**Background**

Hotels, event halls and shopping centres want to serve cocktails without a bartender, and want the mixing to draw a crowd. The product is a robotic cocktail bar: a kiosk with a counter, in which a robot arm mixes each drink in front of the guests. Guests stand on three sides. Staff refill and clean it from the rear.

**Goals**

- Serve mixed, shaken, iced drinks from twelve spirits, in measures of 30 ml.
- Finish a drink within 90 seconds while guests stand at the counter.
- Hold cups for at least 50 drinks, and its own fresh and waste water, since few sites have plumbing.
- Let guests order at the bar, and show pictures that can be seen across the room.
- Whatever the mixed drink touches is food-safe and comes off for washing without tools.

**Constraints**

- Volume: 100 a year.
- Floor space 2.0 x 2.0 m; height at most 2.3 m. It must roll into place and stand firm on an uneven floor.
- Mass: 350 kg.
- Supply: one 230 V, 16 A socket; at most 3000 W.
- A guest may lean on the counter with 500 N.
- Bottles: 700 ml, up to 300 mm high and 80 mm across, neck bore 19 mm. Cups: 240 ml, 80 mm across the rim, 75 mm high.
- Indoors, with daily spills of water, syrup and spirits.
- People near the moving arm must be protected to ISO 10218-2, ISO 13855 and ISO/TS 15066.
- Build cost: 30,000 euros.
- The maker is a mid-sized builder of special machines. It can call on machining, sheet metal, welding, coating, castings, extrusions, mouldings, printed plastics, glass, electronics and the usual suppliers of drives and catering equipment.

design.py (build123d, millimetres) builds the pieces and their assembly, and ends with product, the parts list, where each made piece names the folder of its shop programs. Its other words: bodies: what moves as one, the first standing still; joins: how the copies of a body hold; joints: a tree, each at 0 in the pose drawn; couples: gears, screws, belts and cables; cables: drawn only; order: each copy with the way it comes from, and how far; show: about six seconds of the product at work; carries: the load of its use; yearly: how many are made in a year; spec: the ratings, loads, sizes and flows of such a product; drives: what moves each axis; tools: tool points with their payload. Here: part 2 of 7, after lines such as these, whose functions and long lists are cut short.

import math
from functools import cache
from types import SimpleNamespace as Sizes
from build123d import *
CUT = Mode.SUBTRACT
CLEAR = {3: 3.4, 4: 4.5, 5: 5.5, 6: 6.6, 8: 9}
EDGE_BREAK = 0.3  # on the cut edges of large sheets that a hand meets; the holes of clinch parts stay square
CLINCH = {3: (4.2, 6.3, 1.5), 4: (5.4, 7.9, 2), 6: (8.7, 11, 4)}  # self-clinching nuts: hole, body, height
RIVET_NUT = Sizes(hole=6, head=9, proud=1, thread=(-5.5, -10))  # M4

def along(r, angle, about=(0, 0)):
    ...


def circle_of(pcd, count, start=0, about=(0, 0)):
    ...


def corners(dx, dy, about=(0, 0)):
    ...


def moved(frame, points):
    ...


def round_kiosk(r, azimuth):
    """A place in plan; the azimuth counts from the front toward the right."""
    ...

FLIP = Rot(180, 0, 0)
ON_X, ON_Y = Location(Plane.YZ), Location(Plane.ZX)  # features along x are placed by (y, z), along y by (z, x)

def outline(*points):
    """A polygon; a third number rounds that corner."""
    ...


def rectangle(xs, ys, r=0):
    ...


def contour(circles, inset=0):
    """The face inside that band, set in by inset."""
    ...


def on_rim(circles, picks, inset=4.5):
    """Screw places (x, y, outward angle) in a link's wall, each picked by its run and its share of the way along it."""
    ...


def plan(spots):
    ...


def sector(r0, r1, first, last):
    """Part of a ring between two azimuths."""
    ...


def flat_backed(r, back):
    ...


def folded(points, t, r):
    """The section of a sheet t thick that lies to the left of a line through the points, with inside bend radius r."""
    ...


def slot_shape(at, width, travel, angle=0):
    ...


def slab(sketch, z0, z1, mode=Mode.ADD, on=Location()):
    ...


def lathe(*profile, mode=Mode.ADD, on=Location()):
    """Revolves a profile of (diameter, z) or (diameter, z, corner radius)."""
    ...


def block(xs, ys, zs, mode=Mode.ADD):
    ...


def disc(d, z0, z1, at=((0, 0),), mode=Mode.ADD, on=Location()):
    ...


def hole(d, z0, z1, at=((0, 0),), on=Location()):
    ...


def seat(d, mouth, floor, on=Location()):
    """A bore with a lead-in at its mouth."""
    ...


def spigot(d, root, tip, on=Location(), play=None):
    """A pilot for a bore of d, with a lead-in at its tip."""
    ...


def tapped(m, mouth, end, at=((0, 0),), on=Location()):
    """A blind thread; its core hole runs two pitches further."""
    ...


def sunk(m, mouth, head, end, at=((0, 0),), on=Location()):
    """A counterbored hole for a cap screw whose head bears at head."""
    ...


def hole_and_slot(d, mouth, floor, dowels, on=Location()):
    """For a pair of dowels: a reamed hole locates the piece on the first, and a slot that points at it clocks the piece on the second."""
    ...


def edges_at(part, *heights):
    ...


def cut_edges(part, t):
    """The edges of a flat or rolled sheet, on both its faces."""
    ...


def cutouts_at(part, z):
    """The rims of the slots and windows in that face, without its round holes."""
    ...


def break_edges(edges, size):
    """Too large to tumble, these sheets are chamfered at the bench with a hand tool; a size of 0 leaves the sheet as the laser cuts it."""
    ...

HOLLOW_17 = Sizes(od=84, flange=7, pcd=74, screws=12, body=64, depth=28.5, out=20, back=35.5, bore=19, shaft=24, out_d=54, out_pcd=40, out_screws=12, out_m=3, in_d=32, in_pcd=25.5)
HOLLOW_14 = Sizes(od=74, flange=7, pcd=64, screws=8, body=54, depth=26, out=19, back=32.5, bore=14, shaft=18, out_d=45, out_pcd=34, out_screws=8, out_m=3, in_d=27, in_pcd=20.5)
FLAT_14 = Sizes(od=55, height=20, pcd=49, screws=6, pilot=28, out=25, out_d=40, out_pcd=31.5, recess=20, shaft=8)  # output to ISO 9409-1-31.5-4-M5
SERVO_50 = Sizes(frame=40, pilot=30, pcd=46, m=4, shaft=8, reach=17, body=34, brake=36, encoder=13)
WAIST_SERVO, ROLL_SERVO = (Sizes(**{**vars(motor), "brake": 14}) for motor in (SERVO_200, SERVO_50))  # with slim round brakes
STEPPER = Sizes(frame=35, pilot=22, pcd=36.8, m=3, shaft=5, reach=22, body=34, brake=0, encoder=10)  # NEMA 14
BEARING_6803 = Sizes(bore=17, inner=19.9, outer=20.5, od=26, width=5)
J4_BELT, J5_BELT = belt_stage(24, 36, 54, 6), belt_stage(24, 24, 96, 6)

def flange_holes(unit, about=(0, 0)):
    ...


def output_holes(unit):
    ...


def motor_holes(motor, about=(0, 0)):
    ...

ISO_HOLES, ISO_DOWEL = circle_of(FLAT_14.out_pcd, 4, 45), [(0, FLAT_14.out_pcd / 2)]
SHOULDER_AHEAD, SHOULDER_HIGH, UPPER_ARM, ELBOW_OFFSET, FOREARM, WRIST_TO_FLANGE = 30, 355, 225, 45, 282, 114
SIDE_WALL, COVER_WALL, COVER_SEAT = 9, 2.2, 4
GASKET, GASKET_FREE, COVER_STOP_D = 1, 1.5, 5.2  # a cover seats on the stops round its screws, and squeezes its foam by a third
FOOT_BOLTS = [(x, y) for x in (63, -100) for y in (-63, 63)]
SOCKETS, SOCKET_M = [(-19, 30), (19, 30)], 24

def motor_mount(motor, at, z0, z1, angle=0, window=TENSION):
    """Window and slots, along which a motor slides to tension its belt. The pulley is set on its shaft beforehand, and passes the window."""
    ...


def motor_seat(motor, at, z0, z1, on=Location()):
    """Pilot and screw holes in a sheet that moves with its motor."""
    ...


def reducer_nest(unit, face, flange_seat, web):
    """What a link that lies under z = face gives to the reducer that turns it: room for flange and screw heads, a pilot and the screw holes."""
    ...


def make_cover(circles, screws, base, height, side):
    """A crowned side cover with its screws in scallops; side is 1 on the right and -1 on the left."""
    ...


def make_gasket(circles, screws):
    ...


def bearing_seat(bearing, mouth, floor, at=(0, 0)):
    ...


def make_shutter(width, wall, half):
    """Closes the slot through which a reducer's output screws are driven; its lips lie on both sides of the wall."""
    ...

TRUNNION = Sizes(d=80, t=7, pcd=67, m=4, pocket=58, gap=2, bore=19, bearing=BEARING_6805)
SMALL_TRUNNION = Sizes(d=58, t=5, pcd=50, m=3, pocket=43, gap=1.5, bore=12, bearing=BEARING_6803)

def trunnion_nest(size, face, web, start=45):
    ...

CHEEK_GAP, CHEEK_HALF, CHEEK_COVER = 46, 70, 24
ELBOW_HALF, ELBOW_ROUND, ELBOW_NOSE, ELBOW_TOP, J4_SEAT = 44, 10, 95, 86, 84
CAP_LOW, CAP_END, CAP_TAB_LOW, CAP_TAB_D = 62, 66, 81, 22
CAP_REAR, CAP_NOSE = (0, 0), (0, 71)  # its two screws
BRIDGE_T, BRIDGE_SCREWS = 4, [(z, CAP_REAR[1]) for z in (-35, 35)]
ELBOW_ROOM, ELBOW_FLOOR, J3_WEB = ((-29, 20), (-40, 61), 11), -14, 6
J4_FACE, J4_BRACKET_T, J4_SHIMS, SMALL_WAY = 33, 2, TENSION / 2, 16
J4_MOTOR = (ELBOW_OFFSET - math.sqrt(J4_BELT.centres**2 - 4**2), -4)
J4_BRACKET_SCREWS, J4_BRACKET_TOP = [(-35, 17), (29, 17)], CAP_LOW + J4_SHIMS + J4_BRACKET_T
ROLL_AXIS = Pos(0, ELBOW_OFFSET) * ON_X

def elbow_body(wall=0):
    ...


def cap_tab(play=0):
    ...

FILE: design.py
def make_elbow():
    with BuildPart() as elbow:
        add(elbow_body())
        block((ELBOW_NOSE, 150), (-60, 100), (-50, 50), CUT)
        block((-60, CAP_END), (CAP_LOW, 100), (-50, 50), CUT)
        slab(cap_tab(), CAP_TAB_LOW, ELBOW_TOP, CUT, ON_Y)
        reducer_nest(HOLLOW_17, ELBOW_HALF, CHEEK_GAP, J3_WEB)
        trunnion_nest(TRUNNION, -ELBOW_HALF, CHEEK_GAP - HOLLOW_17.out - J3_WEB)
        slab(rectangle(*ELBOW_ROOM), ELBOW_FLOOR, CAP_LOW, CUT, ON_Y)
        hole(HOLLOW_14.od + 2, ELBOW_NOSE, J4_SEAT, on=ROLL_AXIS)
        seat(HOLLOW_14.body, J4_SEAT, J4_SEAT - HOLLOW_14.back, ROLL_AXIS)
        tapped(3, J4_SEAT, J4_SEAT - 10, flange_holes(HOLLOW_14), ROLL_AXIS)
        tapped(3, CAP_LOW, CAP_LOW - 7, BRIDGE_SCREWS, ON_Y)
        tapped(3, CAP_TAB_LOW, CAP_TAB_LOW - 6.5, [CAP_NOSE], ON_Y)
        tapped(4, CAP_LOW, CAP_LOW - 9, J4_BRACKET_SCREWS, ON_Y)
    return elbow.part


def make_elbow_cap():
    with BuildPart() as room:
        add(elbow_body(COVER_WALL))
        disc(10, CAP_LOW + BRIDGE_T, ELBOW_TOP, [CAP_REAR], CUT, ON_Y)
    with BuildPart() as cap:
        add(elbow_body())
        add(room.part, mode=CUT)
        block((-60, CAP_END - 0.3), (CAP_LOW, 100), (-50, 50), Mode.INTERSECT)
        slab(cap_tab(0.3), CAP_TAB_LOW, ELBOW_TOP, on=ON_Y)
        sunk(3, ELBOW_TOP, ELBOW_TOP - 4, CAP_LOW, [CAP_REAR], ON_Y)
        sunk(3, ELBOW_TOP, ELBOW_TOP - 3, CAP_TAB_LOW, [CAP_NOSE], ON_Y)
    return cap.part


def make_cap_bridge():
    """It spans the motor's room, and takes the cap's rear screw."""
    with BuildPart() as bridge:
        slab(slot_shape([CAP_REAR], 12, 70), 0, BRIDGE_T)
        hole(CLEAR[3], 0, BRIDGE_T, BRIDGE_SCREWS)
        hole(3, 0, BRIDGE_T, [CAP_REAR])
    return bridge.part


def make_shim_pack():
    with BuildPart() as pack:
        disc(8, 0, J4_SHIMS)
        hole(4.1, 0, J4_SHIMS)
    return pack.part


def make_roll_motor_bracket():
    """The motor hangs under the reducer: two screws on top draw the bracket down onto shims, which are chosen to give the belt its tension."""
    top, front = J4_BRACKET_TOP, J4_FACE + J4_BRACKET_T
    with BuildPart() as bracket:
        slab(folded([(front, ELBOW_FLOOR + 2), (front, top), (9, top)], J4_BRACKET_T, 2), -27.5, 19)
        slab(rectangle((-40.5, 35), (9, 25), 2), top - J4_BRACKET_T, top, on=ON_Y)
        motor_seat(ROLL_SERVO, J4_MOTOR, J4_FACE, front, ON_X)
        hole(SMALL_WAY, J4_FACE, front, [(ELBOW_OFFSET, 0)], ON_X)
        hole(CLEAR[4], top - J4_BRACKET_T, top, J4_BRACKET_SCREWS, ON_Y)
    return bracket.part


# ---- forearm, about J5
FORE_BACK, FORE_FRONT, FORE_GAP, FORE_HALF, FORE_COVER = -167, -66, 28.5, 42, 13
FORE = [(FORE_BACK + 24, -17, 24), (0, 0, 37), (FORE_BACK + 24, 17, 24)]
FORE_COVER_SCREWS = on_rim(FORE, [(0, 0.12), (0, 0.85), (1, 0.15), (1, 0.88)])
FORE_SCREWS, FORE_DOWELS = plan(on_rim(FORE, [(0, 0.02), (0, 0.46), (1, 0.54), (1, 0.98)])), plan(on_rim(FORE, [(0, 0.28), (1, 0.72)]))
FORE_ROOM, FORE_SLOT, FORE_DOWEL_DEEP = ((-158, -78), (-27, 27), 6.5), 19, 6
FORE_TRAY, FORE_SUPPORT_TRAY, J5_SEAT = 39, -36, 34
J5_MOTOR = (-J5_BELT.centres, 0)
HUB_D, HUB_NECK, HUB_PILOT, HUB_RIM = 80, 64, 44, ELBOW_NOSE + 0.5 - FOREARM
HUB_START, HUB_END = J4_SEAT + HOLLOW_14.out - FOREARM, FORE_BACK + 3
BLOCK_X, BLOCK_HALF, BLOCK_SEAT, BLOCK_T, BLOCK_ROUND, GLAND_X, GLAND_M = (-146, -88), 18, 39, 12, 2, -104, 12
BLOCK_SCREWS, FORE_WAY = [(z, -134) for z in (-12.5, 12.5)], -140  # behind the motor the harness leaves the roll axis


def make_roll_hub():
    unit = HOLLOW_14
    with BuildPart() as hub:
        lathe((0, HUB_RIM), (HUB_D, HUB_RIM), (HUB_D, HUB_RIM + 8), (HUB_NECK, FORE_BACK - 0.3), (0, FORE_BACK - 0.3))
        hole(unit.body + 2, HUB_RIM, HUB_START - 2)
        spigot(HUB_PILOT, FORE_BACK - 0.3, HUB_END)
        seat(unit.out_d, HUB_START - 2, HUB_START)
        hole(unit.shaft + 2, HUB_START, HUB_END)
        hole(CLEAR[3], HUB_START, HUB_END, output_holes(unit))
    return hub.part


def block_outline(play=0):
    return rectangle((-BLOCK_HALF - play, BLOCK_HALF + play), (BLOCK_X[0] - play, BLOCK_X[1] + play), 5 + play)


def make_forearm():
    with BuildPart() as arm:
        slab(contour(FORE), -FORE_GAP, FORE_HALF)
        block((FORE_FRONT, 50), (-50, 50), (-FORE_GAP, FORE_GAP), CUT)
        slab(contour(FORE, SIDE_WALL), FORE_TRAY, FORE_HALF, CUT)
        slab(rectangle(*FORE_ROOM), -FORE_GAP, J5_SEAT, CUT)
        block((FORE_ROOM[0][1] - 1, FORE_FRONT), (-FORE_SLOT, FORE_SLOT), (-FORE_GAP, FORE_GAP), CUT)
        seat(FLAT_14.od, FORE_GAP, J5_SEAT)
        hole(32, J5_SEAT, FORE_TRAY)
        hole(3, J5_SEAT, FORE_TRAY, flange_holes(FLAT_14))
        motor_mount(SERVO_50, J5_MOTOR, J5_SEAT, FORE_TRAY)
        tapped(3, FORE_HALF, FORE_HALF - 7, plan(FORE_COVER_SCREWS))
        tapped(3, -FORE_GAP, 7 - FORE_GAP, FORE_SCREWS)
        hole(3, -FORE_GAP, FORE_DOWEL_DEEP - FORE_GAP, FORE_DOWELS)
        hole(HUB_PILOT, FORE_BACK, HUB_END, on=ON_X)
        hole(HOLLOW_14.shaft + 2, HUB_END, FORE_ROOM[0][0], on=ON_X)
        hole(CLEAR[3], HUB_END, FORE_ROOM[0][0], output_holes(HOLLOW_14), ON_X)
        slab(block_outline(0.3), BLOCK_SEAT, 45, CUT, ON_Y)
        slab(slot_shape([(0, (FORE_WAY + 4 + GLAND_X) / 2)], 13, GLAND_X - FORE_WAY - 4, 90), 20, BLOCK_SEAT, CUT, ON_Y)
        tapped(3, BLOCK_SEAT, BLOCK_SEAT - 9, BLOCK_SCREWS, ON_Y)
    return arm.part


def make_cable_block():
    """It closes the slot through which the tool's cable is threaded, and carries its gland."""
    with BuildPart() as plate:
        slab(block_outline(), 0, BLOCK_T)
        fillet(edges_at(plate, BLOCK_T), BLOCK_ROUND)
        hole(GLAND_M, 0, BLOCK_T, [(0, GLAND_X)])
        sunk(3, BLOCK_T, BLOCK_T - 4, 0, BLOCK_SCREWS)
    return plate.part


def make_forearm_support():
    with BuildPart() as support:
        slab(contour(FORE), -FORE_HALF, -FORE_GAP)
        slab(contour(FORE, SIDE_WALL), -FORE_HALF, FORE_SUPPORT_TRAY, CUT)
        slab(rectangle((-152, -82), (-26, 26), 7), FORE_SUPPORT_TRAY, -FORE_GAP, CUT)
        bearing_seat(BEARING_6803, -FORE_GAP, FORE_SUPPORT_TRAY)
        sunk(3, -FORE_HALF, 3.5 - FORE_HALF, -FORE_GAP, FORE_SCREWS)
        hole_and_slot(3, -FORE_GAP, -FORE_GAP - FORE_DOWEL_DEEP, FORE_DOWELS)
        tapped(3, -FORE_HALF, 7 - FORE_HALF, plan(FORE_COVER_SCREWS))
    return support.part


def make_forearm_shutter():
    return make_shutter(2 * FORE_SLOT, FORE_FRONT - FORE_ROOM[0][1], FORE_GAP)


def make_forearm_cover_right():
    return make_cover(FORE, FORE_COVER_SCREWS, FORE_HALF + GASKET, FORE_COVER, 1)


def make_forearm_cover_left():
    return make_cover(FORE, FORE_COVER_SCREWS, FORE_HALF + GASKET, FORE_COVER, -1)


@cache
def make_forearm_gasket():
    return make_gasket(FORE, FORE_COVER_SCREWS)


# ---- wrist, about J5, with x along J6
YOKE_R, YOKE_HALF, YOKE_FACE, J5_WEB = 33, 27, 34, 6
YOKE = [(0, 0, YOKE_R), (60, -14, 9.5), (60, 14, 9.5)]
TUBE_D, TUBE_BORE, TUBE_LAP, J6_SEAT, J6_FACE = 55, 49, 10, WRIST_TO_FLANGE - FLAT_14.out, 79
TUBE_SCREWS = [Rot(0, 0, a) * Pos(0, 0, YOKE_FACE + TUBE_LAP / 2) * Rot(0, 90, 0) for a in (45, 135, 225, 315)]  # about the tube's axis
CLIP_X, CLIP_Y = (36, 48), TUBE_D / 2 + 4.5


def make_wrist_yoke():
    out = J5_SEAT - FLAT_14.out
    with BuildPart() as yoke:
        slab(contour(YOKE), -YOKE_HALF, YOKE_HALF)
        fillet(edges_at(yoke, -YOKE_HALF, YOKE_HALF), 3)
        block((YOKE_FACE, 80), (-40, 40), (-40, 40), CUT)
        spigot(TUBE_BORE, YOKE_FACE, YOKE_FACE + TUBE_LAP, ON_X)
        hole(38, YOKE_FACE + TUBE_LAP, YOKE_FACE - 1, on=ON_X)
        hole(FLAT_14.od + 2, YOKE_HALF, out)
        spigot(FLAT_14.recess, out, out + 2)
        trunnion_nest(SMALL_TRUNNION, -YOKE_HALF, out - J5_WEB)
        hole(CLEAR[5], out, out - J5_WEB, ISO_HOLES)
        hole(10, YOKE_FACE, 15, [(0, -9)], ON_X)
        for way in TUBE_SCREWS:
            hole(3, 15, TUBE_BORE / 2, on=ON_X * way)
    return yoke.part


def make_wrist_tube():
    with BuildPart() as tube:
        disc(TUBE_D, YOKE_FACE, J6_SEAT)
        seat(TUBE_BORE, YOKE_FACE, J6_FACE)
        seat(FLAT_14.pilot, J6_SEAT, J6_SEAT - 2.5)
        hole(STEPPER.pilot, J6_FACE, J6_SEAT)
        sunk(3, J6_SEAT, J6_SEAT - 4, J6_FACE, motor_holes(STEPPER))
        tapped(3, J6_SEAT, J6_SEAT - 6, flange_holes(FLAT_14))
        for way in TUBE_SCREWS:
            hole(CLEAR[3], 20, TUBE_D, on=way)
    return tube.part


def make_cable_clip():
    with BuildPart() as clip:
        slab(contour([(TUBE_D / 2, -5, 2), (CLIP_Y, 0, 3.5), (TUBE_D / 2, 5, 2)]), *CLIP_X, on=ON_X)
        hole(TUBE_D, *CLIP_X, on=ON_X)
        hole(4, *CLIP_X, [(CLIP_Y, 0)], ON_X)
    return clip.part


# ================================================================ the tool: x from the flange outward, z up along the shaker
ADAPTER_D, PLATE_BACK, PLATE_FACE, TOOL_HALF, TOOL_LOW = 52, 26, 34, 26, -66
ADAPTER_PLAY = 0.1  # pilot and dowel enter the flange at once, so the pilot leaves room for the scatter of their distance
SHAKER_X, SHAKER_D, SHAKER_MOUTH = 112, 72, 82
BAND, SHANK, BAND_WALL, BAND_GAP, EAR_Y, EAR_T = (24, 42), (17, 30), 6, 1, 50, 10
SADDLE_SCREWS, EAR_SCREWS = [(y, sum(SHANK) / 2) for y in (-18, 18)], [(y, sum(BAND) / 2) for y in (-EAR_Y, EAR_Y)]
FORK_T, FORK_X, FORK_BORE, FORK_D, STRAP_ROUND = 4, 203, 75, 92, 3  # a falling cup's rim passes the strap by 9
FORK_TIP_D, FORK_TIP_PCD, FORK_TIP_AT = 11, 85, 75  # the prongs end round
FORK_SCREWS = [((PLATE_BACK + PLATE_FACE) / 2, y) for y in (-17, 17)]
LID_X, LID_Z, MOUNT_Y, MOUNT_HALF = 53, 70, (2, 8), 16.5
LID_LOW, LID_T, LID_HALF, LID_HINGE_HALF = 96, 4, 23, 13
LID_SCREWS = corners(14, 22, (LID_X, 0))
SEAL_D, SEAL_BORE, SEAL_T, SEAL_SQUEEZE = 40, 18, 4, 0.8  # the mouth presses the ring's free rim up with about 10 N, 0.6 N m at the servo; lever and hinge give 0.1
SEAL_SEAT, PLUG_HEAD, PLUG_THREAD = SHAKER_MOUTH + SEAL_T - SEAL_SQUEEZE, 21.5, 8
LID_SERVO = Pos(LID_X, MOUNT_Y[1], LID_Z) * ON_Y  # its ears lie on z = 0, its longer end points down
HOBBY = Sizes(case=(-30.3, 10.1), ears=(-37.35, 17.15), holes=corners(49.5, 10, (-10.1, 0)), half=10, down=26.7, up=10, ear=2.5, horn=(12.2, 17), horn_holes=circle_of(14, 4, 45))
MOUNT_SCREWS, MOUNT_SCREW_SEAT = [(LID_X + x, sum(MOUNT_Y) / 2) for x in (-11, 11)], SHANK[0] + 3.5


def make_tool_adapter():
    with BuildPart() as adapter:
        lathe((0, 0), (ADAPTER_D - 2, 0), (ADAPTER_D, 1), (ADAPTER_D, PLATE_BACK), (0, PLATE_BACK))
        spigot(FLAT_14.recess, 0, -2.5, play=ADAPTER_PLAY)  # ISO 9409-1-31.5-4-M5
        spigot(FLAT_14.recess, PLATE_BACK, PLATE_BACK + 3)
        hole(12, -2.5, PLATE_BACK + 3)
        hole(CLEAR[5], 0, PLATE_BACK, ISO_HOLES)
        hole(5, 0, 7, ISO_DOWEL)
    return adapter.part


def make_tool_plate():
    """Drawn across the tool: x sideways, y up."""
    with BuildPart() as plate:
        slab(rectangle((-TOOL_HALF, TOOL_HALF), (TOOL_LOW, SHANK[1]), 4), PLATE_BACK, PLATE_FACE)
        seat(FLAT_14.recess, PLATE_BACK, PLATE_FACE)
        hole(CLEAR[5], PLATE_BACK, PLATE_FACE, ISO_HOLES)
        sunk(4, PLATE_BACK, PLATE_BACK + 4.5, PLATE_FACE, SADDLE_SCREWS)
        tapped(4, TOOL_LOW, TOOL_LOW + 10, FORK_SCREWS, ON_Y)
    return plate.part


def half_band(side):
    """Half of the band round the shaker, with its two ears."""
    split, outer = SHAKER_X + side * BAND_GAP / 2, SHAKER_D / 2 + BAND_WALL
    with BuildSketch() as band:
        with Locations((SHAKER_X, 0)):
            Circle(outer)
        add(rectangle(sorted((split, split + side * EAR_T)), (-EAR_Y - 6, EAR_Y + 6)))
        add(rectangle(sorted((split, split + side * 60)), (-60, 60)), mode=Mode.INTERSECT)
        fillet(band.vertices().filter_by(lambda v: abs(v.X - split - side * EAR_T) < 1e-3 and abs(v.Y) < EAR_Y), 3.2)
    return band.sketch


def make_shaker_saddle():
    with BuildPart() as saddle:
        slab(half_band(-1), *BAND)
        block((PLATE_FACE, SHAKER_X - 28), (-TOOL_HALF, TOOL_HALF), SHANK)
        fillet(saddle.edges().filter_by(Axis.Z).filter_by(lambda e: abs(abs(e.center().Y) - TOOL_HALF) < 1e-3 and abs(e.length - (SHANK[1] - BAND[0])) < 1e-3 and e.center().X < SHAKER_X - 28), 3.2)
        hole(SHAKER_D, SHANK[0], BAND[1], [(SHAKER_X, 0)])
        tapped(4, PLATE_FACE, PLATE_FACE + 10, SADDLE_SCREWS, ON_X)
        hole(CLEAR[4], SHAKER_X - EAR_T - 1, SHAKER_X, EAR_SCREWS, ON_X)
        sunk(3, SHANK[0], MOUNT_SCREW_SEAT, SHANK[1], MOUNT_SCREWS)
    return saddle.part


def make_shaker_strap():
    """Two thumb screws draw it onto the shaker, which stands on the fork and so comes back to the same height after washing."""
    with BuildPart() as strap:
        slab(half_band(1), *BAND)
        fillet(edges_at(strap, BAND[1]), STRAP_ROUND)
        hole(SHAKER_D, *BAND, [(SHAKER_X, 0)])
        hole(4, SHAKER_X, SHAKER_X + EAR_T + 1, EAR_SCREWS, ON_X)
    return strap.part


def make_cup_fork():
    with BuildPart() as fork:
        slab(contour([(PLATE_BACK + 3, -20, 6), (120, -72, -52), (FORK_X, 0, FORK_D / 2), (120, 72, -52), (PLATE_BACK + 3, 20, 6)]), 0, FORK_T)
        slab(outline((FORK_X, 0), *[along(FORK_D, a, (FORK_X, 0)) for a in (-FORK_TIP_AT, 0, FORK_TIP_AT)]), 0, FORK_T, CUT)
        disc(FORK_TIP_D, 0, FORK_T, [along(FORK_TIP_PCD / 2, side * FORK_TIP_AT, (FORK_X, 0)) for side in (-1, 1)])
        hole(FORK_BORE, 0, FORK_T, [(FORK_X, 0)])
        hole(CLEAR[4], 0, FORK_T, FORK_SCREWS)
    return fork.part


def make_shaker():
    with BuildPart() as cup:
        lathe((0, TOOL_LOW), (54, TOOL_LOW, 5), (SHAKER_D, 20, 60), (SHAKER_D, 44), (SHAKER_D - 1.4, 44), (SHAKER_D - 1.4, 20, 59), (52.8, TOOL_LOW + 0.7, 4.3), (0, TOOL_LOW + 0.7))
    return cup.part


def make_shaker_top():
    with BuildPart() as top:
        lathe((SHAKER_D - 1.4, 36), (SHAKER_D - 1.4, 52, 8), (34, 68, 3), (34, SHAKER_MOUTH), (30, SHAKER_MOUTH), (32.6, 67.6, 3.7), (SHAKER_D - 2.8, 51.6, 7.3), (SHAKER_D - 2.8, 36))
    return top.part


def make_lid_servo_mount():
    """Drawn about the servo's shaft, with x up."""
    low, t = SHANK[1] - LID_Z, MOUNT_Y[1] - MOUNT_Y[0]
    with BuildPart() as mount:
        slab(outline((low, -MOUNT_HALF), (19, -MOUNT_HALF, 9), (19, MOUNT_HALF, 9), (low, MOUNT_HALF)), -t, 0)
        slab(rectangle((HOBBY.case[0] - 0.2, HOBBY.case[1] + 0.2), (-HOBBY.half - 0.3, HOBBY.half + 0.3)), -t, 0, CUT)
        hole(3, -t, 0, HOBBY.holes)
        tapped(3, low, low + 7.5, [(x - LID_X, -t / 2) for x, _ in MOUNT_SCREWS], ON_X)
    return mount.part


def make_lid_servo():
    with BuildPart() as case:
        slab(rectangle(HOBBY.case, (-HOBBY.half, HOBBY.half), 1), -HOBBY.down, HOBBY.up)
        slab(rectangle(HOBBY.ears, (-HOBBY.half, HOBBY.half), 1.6), 0, HOBBY.ear)
        disc(13, HOBBY.up, HOBBY.up + 1.6)
        hole(6.3, HOBBY.up - 2, HOBBY.up + 1.6)
        hole(4.4, 0, HOBBY.ear, HOBBY.holes)
    return case.part


def make_lid_servo_horn():
    with BuildPart() as horn:
        disc(5.9, HOBBY.up - 1.8, HOBBY.horn[0])
        disc(20, *HOBBY.horn)
        hole(3, *HOBBY.horn, HOBBY.horn_holes)
    return horn.part


def make_lid_hinge():
    cheek = MOUNT_Y[1] + HOBBY.horn[1]
    with BuildPart() as hinge_piece:
        slab(folded([(cheek + LID_T, LID_Z), (cheek + LID_T, LID_LOW), (-18, LID_LOW)], LID_T, LID_T), LID_X - LID_HINGE_HALF, LID_X + LID_HINGE_HALF, on=ON_X)
        disc(2 * LID_HINGE_HALF, HOBBY.horn[1], HOBBY.horn[1] + LID_T, on=LID_SERVO)
        hole(CLEAR[3], HOBBY.horn[1], HOBBY.horn[1] + LID_T, HOBBY.horn_holes, LID_SERVO)
        hole(3, LID_LOW - LID_T, LID_LOW, LID_SCREWS)
    return hinge_piece.part


def make_lid_lever():
    with BuildPart() as lever:
        slab(contour([(LID_X - LID_HINGE_HALF + 4, 4 - LID_HALF, 4), (SHAKER_X, 0, LID_HALF), (LID_X - LID_HINGE_HALF + 4, LID_HALF - 4, 4)]), 0, LID_T)
        hole(CLEAR[3], 0, LID_T, LID_SCREWS + [(SHAKER_X, 0)])
    return lever.part


def make_lid_plug():
    """With its seal it is all of the lid that the drink touches; one thumb screw frees it for washing."""
    groove = SEAL_SEAT - SEAL_T
    with BuildPart() as plug:
        lathe((0, LID_LOW), (SEAL_D, LID_LOW), (SEAL_D, SEAL_SEAT + 3), (PLUG_HEAD, SEAL_SEAT + 1), (PLUG_HEAD, SEAL_SEAT), (SEAL_BORE, SEAL_SEAT), (SEAL_BORE, groove),
              (PLUG_HEAD, groove), (PLUG_HEAD, groove - 1), (SEAL_BORE - 1, groove - 3), (0, groove - 3))
        tapped(3, LID_LOW, LID_LOW - PLUG_THREAD)
    return plug.part


def make_lid_seal():
    """Solid silicone of food grade, 30 Shore A; it is stretched over the plug's head."""
    with BuildPart() as seal:
        disc(SEAL_D, 0, SEAL_T)
        hole(SEAL_BORE, 0, SEAL_T)
    return seal.part


def make_gland(m, ways=None):
    """ways: place and size of each hole, if its insert takes several cables."""
    with BuildPart() as gland:
        with BuildSketch():
            RegularPolygon(0.625 * m, 6, major_radius=False)
        extrude(amount=3.5)
        lathe((0, -8), (m, -8), (m, 5.5), (1.4 * m, 5.5), (1.4 * m, 17), (m, 22), (0, 22))
        for x, d in ways or [(0, 0.55 * m)]:
            hole(d, -8, 22, [(x, 0)])
    return gland.part


@cache
def make_round_socket():
    with BuildPart() as socket:
        lathe((0, -12), (SOCKET_M, -12), (SOCKET_M, 0), (SOCKET_M + 6, 0), (SOCKET_M + 6, 3), (SOCKET_M, 3), (SOCKET_M, 13), (0, 13))
    return socket.part


@cache
def make_round_plug():
    with BuildPart() as plug:
        lathe((SOCKET_M, 4), (SOCKET_M + 6, 4), (SOCKET_M + 6, 18), (SOCKET_M, 20), (SOCKET_M, 36), (16, 46), (0, 46), (0, 13), (SOCKET_M, 13))
    return plug.part

# ================================================================ the kiosk: large pieces are drawn about its axis
DRUM_R, BACK_Y, SKIRT, DRUM_TOP, OPEN_AT = 880, 620, 105, 824, 135
SKIN, SHEET, BEND_R = 1.5, 2, 2
DECK, GLASS_TOP, PLATFORM, COUNTER, SOFFIT, KIOSK_TOP = 784, 820, 850, 900, 1900, 2018
POSTS = [(side * x, y) for x, y in ((718, -305), (701, 342)) for side in (-1, 1)]
POST_D, POST_WALL, POST_PCD, POST_WIRE, POST_STRIPS = 76, 2, 54, 29, (45, 135, 225, 315)
SLEEVE_D, SLEEVE_LENGTH, POST_LEAD = 6, 10, POST_D / 2 + 5  # a light's lead passes the metal in a sleeve
# The posts' seats are tapped after welding, through the deck's holes. Each post is plumbed and levelled on shims; it floats under its screws at foot and head, and passes the counter with play
POST_FLOAT, POST_SHIMS, POST_PLAY = 2.5, 2, 6
POST_FOOT, POST_HOLES, POST_WASHER = (120, 100), corners(90, 70), (8.4, 23, 4)  # DIN 6340, thick enough to bridge the wide hole
FLOATING_M8, FLOATING_WIRE, POST_LOW = 8 + 2 * POST_FLOAT, POST_WIRE + 2 * POST_FLOAT, DECK + POST_SHIMS
POST_CAP_D, POST_CAP_BORE, POST_CAP_T, TRIM_D = 72, 37, 4, 104

# ---- frame
PROFILE, PROFILE_WALL, SEAT, SEAT_T, CASTOR_H, CASTOR_PLATE, SEAT_HOLES = 40, 2, 90, 8, 102, 4, corners(70, 70)
FRAME_LOW = CASTOR_H + SEAT_T
PAN, FRAME_HIGH = FRAME_LOW + PROFILE, DECK - SHEET - PROFILE
CROSS_Y, CROSS_LENGTH, CASTOR_X = (-240, 277), 1620, 360
FRONT_FACE, REAR_FACE = CROSS_Y[0] - PROFILE / 2, CROSS_Y[1] + PROFILE / 2
RAIL_LENGTH, UPRIGHT_LENGTH, STUB_LENGTH = CROSS_Y[1] - CROSS_Y[0] - PROFILE, FRAME_HIGH - PAN - SHEET, BACK_Y - SKIN - REAR_FACE
CASTORS = [(side * x, y) for x, y in ((CASTOR_X, -675), (740, CROSS_Y[1]), (CASTOR_X, 410)) for side in (-1, 1)]
UPRIGHTS = [(side * x, y) for x, y in ((660, CROSS_Y[0]), (550, CROSS_Y[1]), (50, CROSS_Y[1])) for side in (-1, 1)]
COLUMN, COLUMN_WALL, COLUMN_Y, ARM_SEAT, ARM_SEAT_T = 120, 4, 20, (160, 200), 15
FOOT = Pos(0, 0, GLASS_TOP) * Rot(0, 0, -90)
PANEL_LOW, PANEL_SIZE, PANEL_SCREWS = 200, (530, 535), [(x, y) for x in (-250, 250) for y in (20, 515)]
FANS, FAN_HOLES, FAN_T, FAN_GUARD_T = [(-480, 470), (-190, 470)], corners(105, 105), 25, 6
FAN_SCREWS = [spot for fan in FANS for spot in moved(Pos(*fan), FAN_HOLES)]
TRAY_X, TRAY_Y, TRAY_HIGH = (2, 530), (305, 605), 50  # it lies under the cans, pump, filter and valve, and under the deck's drain
SUMP_Y, SUMP_AT, SUMP_HIGH = 230, 85, 70  # a kerb makes a sump, for all the water of a full can, of the pan's right rear quarter, under basin, tap and their hoses; no hole goes through the pan there
SKIRT_LIGHT_HOLE, LEAD_WAY, WIDE_WAY = round_kiosk(860, -125), 12, 25
# Four scanners hang just inside the skirt with their blind sides inward. What a castor hides from one, its neighbour sees; the rear castors stand well forward for that.
SCANNER_R, SCANNER_AT, REAR_SCANNER = 740, (-80, 0, 80), (-70, 540)
SCANNERS = [Rot(0, 0, a) * Pos(0, -SCANNER_R, PAN) * FLIP for a in SCANNER_AT] + [Pos(*REAR_SCANNER, PAN) * Rot(0, 0, 180) * FLIP]
SCANNER_SIZE, SCANNER_BLIND, SCANNER_EARS, SCANNER_WIRE = (100, 100, 80), 85, [(0, -62), (0, 62)], (25, -105)
SCANNER_SCREWS, SCANNER_WIRES = ([spot for scanner in SCANNERS for spot in moved(scanner, points)] for points in (SCANNER_EARS, [SCANNER_WIRE]))


def make_profile(length, r=4):
    with BuildPart() as tube:
        slab(rectangle(*[(-PROFILE / 2, PROFILE / 2)] * 2, r), 0, length)
        slab(rectangle(*[(PROFILE_WALL - PROFILE / 2, PROFILE / 2 - PROFILE_WALL)] * 2, r - PROFILE_WALL), 0, length, CUT)
    return tube.part


@cache
def make_cross_tube():
    return make_profile(CROSS_LENGTH)


@cache
def make_frame_rail():
    return make_profile(RAIL_LENGTH)


@cache
def make_rear_stub():
    return make_profile(STUB_LENGTH)


@cache
def make_upright():
    with BuildPart() as tube:
        add(make_profile(UPRIGHT_LENGTH))
        hole(RIVET_NUT.hole, 0, PROFILE, [(PANEL_LOW - PAN - SHEET + y, 0) for _, y in PANEL_SCREWS[:2]], ON_Y)
    return tube.part


def make_column():
    length = GLASS_TOP - ARM_SEAT_T - PAN - SHEET
    with BuildPart() as tube:
        slab(rectangle(*[(-COLUMN / 2, COLUMN / 2)] * 2, 2 * COLUMN_WALL), 0, length)
        slab(rectangle(*[(COLUMN_WALL - COLUMN / 2, COLUMN / 2 - COLUMN_WALL)] * 2, COLUMN_WALL), 0, length, CUT)
    return tube.part


def about_column(size, gap=0, r=0):
    return rectangle((-size[0] / 2 - gap, size[0] / 2 + gap), (COLUMN_Y - size[1] / 2 - gap, COLUMN_Y + size[1] / 2 + gap), r)


def make_arm_seat():
    with BuildPart() as plate:
        slab(about_column(ARM_SEAT, r=10), 0, ARM_SEAT_T)
        hole(8, 0, ARM_SEAT_T, moved(FOOT, FOOT_BOLTS))
        hole(20, 0, ARM_SEAT_T, [(0, COLUMN_Y)])
    return plate.part


def seat_blank(size=(SEAT, SEAT)):
    slab(rectangle(*[(-side / 2, side / 2) for side in size], 4), 0, SEAT_T)


@cache
def make_castor_pad():
    with BuildPart() as pad:
        seat_blank()
        hole(8, 0, SEAT_T, SEAT_HOLES)
    return pad.part


def post_head_holes(t, posts=((0, 0),)):
    hole(FLOATING_M8, 0, t, [spot for post in posts for spot in circle_of(POST_PCD, 4, 0, post)])
    hole(POST_WIRE, 0, t, posts)
    hole(SLEEVE_D, 0, t, [along(POST_LEAD, a, post) for post in posts for a in POST_STRIPS])


def post_foot_holes(d, wire, t, posts=((0, 0),)):
    hole(d, 0, t, [spot for post in posts for spot in moved(Pos(*post), POST_HOLES)])
    hole(wire, 0, t, posts)


@cache
def make_post_seat():
    with BuildPart() as plate:
        seat_blank((POST_FOOT[0], SEAT))
        post_foot_holes(8, POST_WIRE, SEAT_T)
    return plate.part


def make_floor_pan(edge=EDGE_BREAK):
    with BuildPart() as pan:
        slab(flat_backed(DRUM_R - SKIN, BACK_Y - SKIN), 0, SHEET)
        for x, y in FANS:  # finger guards
            for k in range(-4, 5):
                slab(slot_shape([(x, y + 12 * k)], 8, 2 * round(math.sqrt(54**2 - (12 * k) ** 2)) - 4), 0, SHEET, CUT)
        hole(CLINCH[4][0], 0, SHEET, FAN_SCREWS + SCANNER_SCREWS)
        hole(WIDE_WAY, 0, SHEET, SCANNER_WIRES)
        hole(LEAD_WAY, 0, SHEET, [SKIRT_LIGHT_HOLE])
        break_edges(cutouts_at(pan, 0), edge)
    return pan.part


def make_sump_kerb():
    with BuildPart() as kerb:
        slab(folded([(-SKIN / 2, REAR_FACE), (-SKIN / 2, SUMP_Y), round_kiosk(DRUM_R - SKIN - 0.5, SUMP_AT)], SKIN, BEND_R), 0, SUMP_HIGH)
    return kerb.part


LEGS, LEG_D = [round_kiosk(840, side * a) for a in (11, 45, 80, 127) for side in (-1, 1)], 20
BASIN_AT, TAP_AT, TOWER_AT = round_kiosk(770, 94), round_kiosk(800, 104.5), (-740, 0)
PAD_R, PAD_AT, TABLET_AT = 790, (-21.5, 0, 21.5), 45
WATER_WAY, WELL_WIRE, DECK_WAY, DECK_STUDS = (150, 470), (-590, 195), 40, [(-420, 380), (480, 560)]
# The leads and hoses of pads, screen, basin and tower pass hand holes in the deck. Over the electrics it has no opening but the hooded one.
HAND_HOLE, HAND_HOLES, TOWER_HAND_HOLE = 130, [round_kiosk(PAD_R, a) for a in PAD_AT] + [round_kiosk(750, TABLET_AT)], ((-840, -695), (-122, 122), 20)
HOOD_X, HOOD_Y = (-465, -20), 500  # a wall round the opening under the switches keeps the ice maker's water from their terminals
KERB_X, KERB_Y, KERB_HIGH = (-300, 240), 400, 40  # with the hood, a kerb shuts in the ice maker's hoses
DECK_DRAIN_AT, DECK_DRAIN = (95, 500), (16, 160)  # what leaks there falls into the tray
# The arm's two leads go down through a cover behind its seat, in split grommets whose holes pass the plugs of either end.
COVER_Y, ARM_WAYS, ARM_LEAD_D, ARM_OPENING = (122, 226), [(-25, 195), (25, 195)], 11, ((-56, 56), (168, 226), 12)

WELL_R, PLATFORM_Y, TAB_LENGTH, TAB_HALF = 665, 230, 30, 20
FOOT_AT, REAR_FEET, FOOT_HOLE = (-95, -42, 0, 42, 95), (-400, 400), (WELL_R - 18, 0)  # the counter's feet are screwed down from above, inside the well


def round_the_well(azimuths, rear):
    """Frames of tabs on the well's round wall and on its flat back."""
    return [Rot(0, 0, a - 90) for a in azimuths] + [Pos(x, PLATFORM_Y - WELL_R + 0.4) * Rot(0, 0, 90) for x in rear]


COUNTER_FEET = round_the_well(FOOT_AT, REAR_FEET)
COUNTER_SCREWS = [moved(foot, [FOOT_HOLE])[0] for foot in COUNTER_FEET]


def make_deck():
    with BuildPart() as deck:
        slab(flat_backed(DRUM_R - SKIN, BACK_Y - SKIN), 0, SHEET)
        slab(about_column((COLUMN, COLUMN), 1, 2 * COLUMN_WALL), 0, SHEET, CUT)  # the column passes free; the rails below hold it
        post_foot_holes(CLEAR[8], POST_WIRE, SHEET, POSTS)
        hole(CLINCH[6][0], 0, SHEET, COUNTER_SCREWS)
        hole(DECK_WAY, 0, SHEET, [WATER_WAY])
        hole(LEAD_WAY, 0, SHEET, [WELL_WIRE])
        slab(slot_shape([DECK_DRAIN_AT], *DECK_DRAIN, 90), 0, SHEET, CUT)
        slab(rectangle(*ARM_OPENING), 0, SHEET, CUT)
        hole(HAND_HOLE, 0, SHEET, HAND_HOLES)
        slab(rectangle(*TOWER_HAND_HOLE), 0, SHEET, CUT)
        slab(contour([(*BASIN_AT, HAND_HOLE / 2), (*TAP_AT, 45)]), 0, SHEET, CUT)
        slab(rectangle((HOOD_X[0] + 8, HOOD_X[1] - 8), (HOOD_Y + 8, BACK_Y - 14), 8), 0, SHEET, CUT)
        hole(5, 0, SHEET, DECK_STUDS)
    return deck.part


def make_switch_hood():
    (left, right), back = HOOD_X, BACK_Y - SKIN
    with BuildPart() as hood:
        slab(folded([(left, back), (left, HOOD_Y), (right, HOOD_Y), (right, back)], SKIN, BEND_R), 0, PLATFORM - SHEET - 1 - DECK)
    return hood.part


def make_deck_kerb():
    left, right = KERB_X
    with BuildPart() as kerb:
        slab(folded([(left, HOOD_Y), (left, KERB_Y), (right, KERB_Y), (right, BACK_Y - SKIN)], SKIN, BEND_R), 0, KERB_HIGH)
    return kerb.part


def make_lead_cover():
    half, high = ARM_SEAT[0] / 2, GLASS_TOP - DECK
    with BuildPart() as cover:
        slab(folded([(0, -half), (high, -half), (high, half), (0, half)], SHEET, BEND_R), *COVER_Y, on=ON_Y)
        hole(DECK_WAY, high - SHEET, high, ARM_WAYS)
    return cover.part


# ---- drum, rear wall and doors
WAIST_LIGHT, WAIST_LIGHT_ARC, STRIP_T = (796, 812), 100, 2.5
REAR = Location(Plane((0, BACK_Y, 0), (-1, 0, 0), (0, 1, 0)))  # seen from behind
OPENING_X, OPENING_Z, DOOR_LAP, DOOR_DEEP, DOOR_GAP = (30, 570), (190, 750), 10, 14, 1
WET_SILL = PAN + SHEET + SUMP_HIGH + 3  # the opening behind the cans starts above the sump's kerb
DOOR_SIZE = (OPENING_X[1] - OPENING_X[0] + 2 * DOOR_LAP, OPENING_Z[1] - OPENING_Z[0] + 2 * DOOR_LAP, DOOR_DEEP)
DOORS = [Location(Plane((side * sum(OPENING_X) / 2, BACK_Y + DOOR_GAP + DOOR_DEEP, sum(OPENING_Z) / 2), (-side, 0, 0), (0, 1, 0))) for side in (-1, 1)]
LOCK_X, LOCK_GRIP, HINGE_D, HINGE_Z, DOOR_STUD = 243, 17, 12, (270, 670), (-230, 130)
HINGE_SCREWS = [(18, -22), (18, -8)]
HINGES = [(side * (OPENING_X[1] + DOOR_LAP + DOOR_GAP + HINGE_D / 2), BACK_Y + DOOR_GAP + HINGE_D / 2) for side in (-1, 1)]
# Each door's upper hinge is one of the other hand, upside down: the pins face each other, and a door can't be lifted off.
LOW_HINGES, HIGH_HINGES = [Pos(*at, HINGE_Z[0]) for at in HINGES], [Pos(*at, HINGE_Z[1]) * Rot(0, 180, 0) for at in HINGES]
HINGE_HOLES = [(side * (HINGES[1][0] + x), z + up * dz) for side in (-1, 1) for z, up in zip(HINGE_Z, (1, -1)) for x, dz in HINGE_SCREWS]
INLET_AT, SWITCH_AT, RESET_AT, STOP_AT = [(x, 816) for x in (70, 140, 230, 300)]  # what carries 230 V stands clear of the ice maker
OPERATOR_HOLE = 22.4
INLET_SCREWS = [(-21, 0), (21, 0)]
REAR_NUTS = HINGE_HOLES + moved(Pos(*INLET_AT), INLET_SCREWS)
SPLASH = Location(Plane((SHEET / 2, REAR_FACE, PAN + SHEET), (0, 1, 0), (1, 0, 0)))
PUMP_AT, FILTER_AT, WATER_VALVE_AT, SPLASH_WAY = (110, 150), (250, 400), (110, 480), (60, 590)
PUMP_HOLES, FILTER_HOLES, WATER_VALVE_HOLES = corners(82, 56), [(0, -135), (0, 135)], [(-22, 0), (22, 0)]
PLUMBING_HOLES = moved(Pos(*PUMP_AT), PUMP_HOLES) + moved(Pos(*FILTER_AT), FILTER_HOLES) + moved(Pos(*WATER_VALVE_AT), WATER_VALVE_HOLES)


def radial(azimuth, z=0):
    """A frame whose z points outward at that azimuth."""
    return Rot(0, 0, azimuth - 90) * Pos(0, 0, z) * ON_X


WAIST_LEAD = radial(1 - WAIST_LIGHT_ARC, sum(WAIST_LIGHT) / 2)


def make_drum_skin(edge=EDGE_BREAK):
    with BuildPart() as skin:
        slab(sector(DRUM_R - SKIN, DRUM_R, -OPEN_AT, OPEN_AT), 0, DRUM_TOP - SKIRT)
        break_edges(cut_edges(skin, SKIN), edge)
        hole(SLEEVE_D, DRUM_R - 5, DRUM_R + 5, on=Pos(0, 0, -SKIRT) * WAIST_LEAD)
    return skin.part


def make_rear_wall(edge=EDGE_BREAK):
    half, top = round(math.sqrt((DRUM_R - SKIN) ** 2 - BACK_Y**2) - 0.1, 1), PLATFORM - SHEET
    with BuildPart() as wall:
        slab(outline((-half, SKIRT), (half, SKIRT), (half, DECK), (half - 8, DECK), (half - 8, top), (8 - half, top), (8 - half, DECK), (-half, DECK)), -SKIN, 0)
        for side, low in ((-1, WET_SILL), (1, OPENING_Z[0])):
            slab(rectangle([side * x for x in OPENING_X], (low, OPENING_Z[1]), 6), -SKIN, 0, CUT)
        break_edges(cutouts_at(wall, 0) + cutouts_at(wall, -SKIN) + list(wall.edges().filter_by(Axis.X).group_by(Axis.Y)[0]), edge)
        hole(CLINCH[3][0], -SKIN, 0, REAR_NUTS)
        hole(OPERATOR_HOLE, -SKIN, 0, [SWITCH_AT, RESET_AT, STOP_AT])
        slab(Pos(*INLET_AT) * rectangle((-16.5, 16.5), (-12.5, 12.5), 2), -SKIN, 0, CUT)  # IEC 60320 C20
    return wall.part


def make_splash_wall():
    with BuildPart() as wall:
        block((0, STUB_LENGTH), (0, DECK - PAN - 2 * SHEET), (-SHEET, 0))
        hole(CLINCH[4][0], -SHEET, 0, PLUMBING_HOLES)
        hole(SMALL_WAY, -SHEET, 0, [SPLASH_WAY])
    return wall.part


def pan_of(size):
    """A sheet under z = 0 with four edges folded down, and open corners."""
    (a, b), relief = (size[0] / 2, size[1] / 2), SKIN + BEND_R + 0.5
    slab(folded([(b, -size[2]), (b, 0), (-b, 0), (-b, -size[2])], SKIN, BEND_R), relief - a, a - relief, on=ON_X)
    slab(folded([(-size[2], -a), (0, -a), (0, a), (-size[2], a)], SKIN, BEND_R), relief - b, b - relief, on=ON_Y)

@cache
def make_door(edge=EDGE_BREAK):
    with BuildPart() as door:
        pan_of(DOOR_SIZE)
        slab(slot_shape([(x, side * y) for x in (-130, 0, 130) for y in range(170, 240, 15) for side in (-1, 1)], 6, 100), -SKIN, 0, CUT)
        break_edges(cutouts_at(door, 0) + cutouts_at(door, -SKIN) + [e for e in edges_at(door, -DOOR_DEEP) if e.length > 2 * SKIN], edge)
        with BuildSketch() as keyed:
            Circle(9.7)
            Rectangle(20, 16.4, mode=Mode.INTERSECT)
        slab(Pos(LOCK_X, 0) * keyed.sketch, -SKIN, 0, CUT)
        hole(5, -SKIN, 0, [DOOR_STUD])
    return door.part


def make_drip_tray():
    (front, back), top = TRAY_Y, TRAY_HIGH
    with BuildPart() as tray:
        slab(folded([(front, top), (front, 0), (back, 0), (back, top)], SKIN, BEND_R), TRAY_X[0] + SKIN, TRAY_X[1] - SKIN, on=ON_X)
    return tray.part


@cache
def make_tray_end():
    (front, back), r = TRAY_Y, SKIN + BEND_R
    with BuildPart() as end:
        slab(outline((front, TRAY_HIGH), (front, 0, r), (back, 0, r), (back, TRAY_HIGH)), 0, SKIN)
    return end.part


@cache
def make_hinge_knuckle(side):
    with BuildPart() as knuckle:
        lathe((0, 0), (HINGE_D, 0), (HINGE_D, 30, 4.3), (0, 30))
        block((0, -side * (HINGE_D / 2 + DOOR_GAP)), (-3, 3), (2, 25))
        hole(7.2, 0, 23)
    return knuckle.part


@cache
def make_hinge_leaf(side):
    wall = -HINGE_D / 2 - DOOR_GAP
    with BuildPart() as leaf:
        lathe((0, -30), (HINGE_D, -30, 4.3), (HINGE_D, 0), (7, 0), (7, 21), (5, 22), (0, 22))
        block((0, side * 25), (wall, wall + 3), (-28, -2))
        hole(CLEAR[3], wall, 0, [(z, side * x) for x, z in HINGE_SCREWS], ON_Y)
    return leaf.part


@cache
def make_lock_barrel():
    with BuildPart() as barrel:
        disc(19, -LOCK_GRIP, 0)
        block((-10, 10), (-8, 8), (-LOCK_GRIP, 0), Mode.INTERSECT)
        lathe((0, 0), (23, 0), (23, 1.5), (21, 2.5), (0, 2.5))
        hole(13.1, -LOCK_GRIP, 2.5)
    return barrel.part


@cache
def make_lock_plug():
    cam = -LOCK_GRIP - 0.2
    with BuildPart() as plug:
        disc(13, cam, 2.5)
        block((-1.15, 1.15), (-3.9, 3.9), (-13, 2.5), CUT)
        slab(outline((-8, -8, 7.9), (35, -8, 3), (35, 8, 3), (-8, 8, 7.9)), cam - 2, cam)
        disc(8, cam - 5.5, cam - 2)
    return plug.part


@cache
def make_castor_body():
    """Levelling castor: the foot is under the swivel, the wheel trails at -x."""
    with BuildPart() as body:
        slab(rectangle(*[(-SEAT / 2, SEAT / 2)] * 2, 8), CASTOR_H - CASTOR_PLATE, CASTOR_H)
        hole(CLEAR[8], CASTOR_H - CASTOR_PLATE, CASTOR_H, SEAT_HOLES)
        lathe((0, 22), (74, 22), (78, 84, 8), (60, 88), (60, CASTOR_H - CASTOR_PLATE), (0, CASTOR_H - CASTOR_PLATE))
        slab(contour([(36, -55, 13), (36, 0, 14), (66, 0, 16), (62, -34, 14)][::-1]), -21, 21, on=ON_Y)
        hole(66, -15, 15, [(36, -55)], ON_Y)
        disc(10, -21, 21, [(36, -55)], on=ON_Y)
        block((-16, 45), (-24, 24), (50, 64), CUT)
        hole(14, 22, 64, [(6, 0)])
    return body.part


@cache
def make_castor_wheel():
    with BuildPart() as wheel:
        lathe((10.2, -14), (63, -14, 3), (63, 14, 3), (10.2, 14))
    return wheel.part


@cache
def make_castor_foot():
    with BuildPart() as foot:
        lathe((0, 0), (54, 0), (54, 8, 2), (30, 16), (14, 16), (14, 50.5), (42, 50.5), (42, 63.5), (0, 63.5))
    return foot.part


def make_strip_arc(r0, r1, arc, height):
    with BuildPart() as strip:
        slab(sector(r0, r1, -arc, arc), 0, height)
    return strip.part


@cache
def make_strip(length, width=10):
    with BuildPart() as strip:
        block((-width / 2, width / 2), (0, STRIP_T), (0, length))
    return strip.part


# ---- counter
COUNTER_R, RIM_LOW, UPSTAND = 890, 825, 12  # the platform's rear edge is turned up, so that nothing runs down over the switches
UNDER_COUNTER = COUNTER - SHEET
PADS, PAD_D, PAD_H = [Rot(0, 0, a) * Pos(0, -PAD_R, COUNTER) for a in PAD_AT], 120, 18
PAD_GASKET, PAD_GASKET_FREE, PAD_STOP_D = 2, 3, 106  # a pad seats on its inner ring, and squeezes its foam by a third
CUP_R = 765  # the arm sets a cup down this far out, where the shaker's mouth reaches
PAD_BOARD_D, PAD_BOARD_HOLES, PAD_ROOM, STANDOFF_HOLE = 88, [(-20, 0), (20, 0)], 102, 4.2
# A pad lifts off its collar when the two screws in its sides are out, and lays bare gasket, board and the plugs of board and sensor. The collar stays on the counter
COLLAR_BORE, COLLAR_H, COLLAR_SCREWS = 90, 12, circle_of(96, 3, 90)
PAD_SCREWS = [Rot(0, 0, a) * Pos(0, 0, 8) * ON_X for a in (0, 180)]
PAD_EYE, PAD_EYE_D, PAD_EYE_LENGTH = (0, 33), 10, 8  # a sensor under the cup, flush with the top
TABLET_SIZE, TABLET_LEAN, TABLET_R, VESA_75 = (322, 205, 14), 56, 830, corners(75, 75, (0, 102.5))
STAND, STAND_T = Rot(0, 0, TABLET_AT) * Pos(0, -TABLET_R, COUNTER), 4
ON_STAND = Pos(0, 0, 10) * Rot(TABLET_LEAN, 0, 0)
STAND_SCREWS, STAND_TOE = [(-41, 142), (41, 142)], 155  # driven from above, behind the screen
STAND_WIRE = (0, 131)  # its way passes HDMI and USB plugs
COUNTER_STOP = STAND * Pos(200, 60)  # a stop button beside the ordering screen, where the guests stand
TOWER_SIZE, TOWER_SCREWS, TOWER_WIRE, TOWER_PLATE_T = (120, 250), corners(70, 120), (0, 90), 6
GUARD_X, GUARD_T, GUARD_HALF, GUARD_TOP, GUARD_SCREWS = -835, 3, 180, 1220, [(-818, y) for y in (-110, 0, 110)]
BASIN_D, BASIN_RIM, BASIN_DEEP, BASIN_T, DRAIN_M, TAP_M, TAP_D = 150, 170, 60, 1, 26, 16, 10
ICE_AT, ICE_SIZE, ICE_FEET = (-325, 472), (280, 284, 570), corners(220, 220)
ICE_SCREWS, ICE_HOSES, ICE_WIRES, PLATFORM_STUD = ICE_FEET[1::2], (-260, 440), (-370, 545), (-385, 590)  # the rear feet, of rubber, are screwed down from inside the hood and seal their holes
ICE_GLAND_M, ICE_GLAND_WAYS = 25, [(-6, 7), (1.5, 4), (7, 3.5)]  # mains, signal and earth
ICE_TERMINALS, ICE_TERMINALS_TOP, ICE_EARTH_AT = ((-75, 5), (48, 98), 6), 40, (-15, 73)  # a recess under the case, with its earth screw
HOSE_WAYS, SCREEN_WAYS = [(6.4, (0, 8)), (8, (0, -6))], [(4, (-8, 0)), (6, (0, 0)), (4, (8, 0))]
GLASS_R, GLASS_T, MIRROR_T, TAB_T, TAB_AT = 660, 6, 3, 3, (-104, -63, -21, 21, 63, 104)
WELL_LIGHT, REAR_TABS, RUBBER_PAD = 793, (-250, 250), 3
TAB_TOP = GLASS_TOP - GLASS_T - RUBBER_PAD
COUNTER_WIRES = [moved(pad, [(0, 0)])[0] for pad in PADS] + moved(Pos(*TOWER_AT), [TOWER_WIRE])
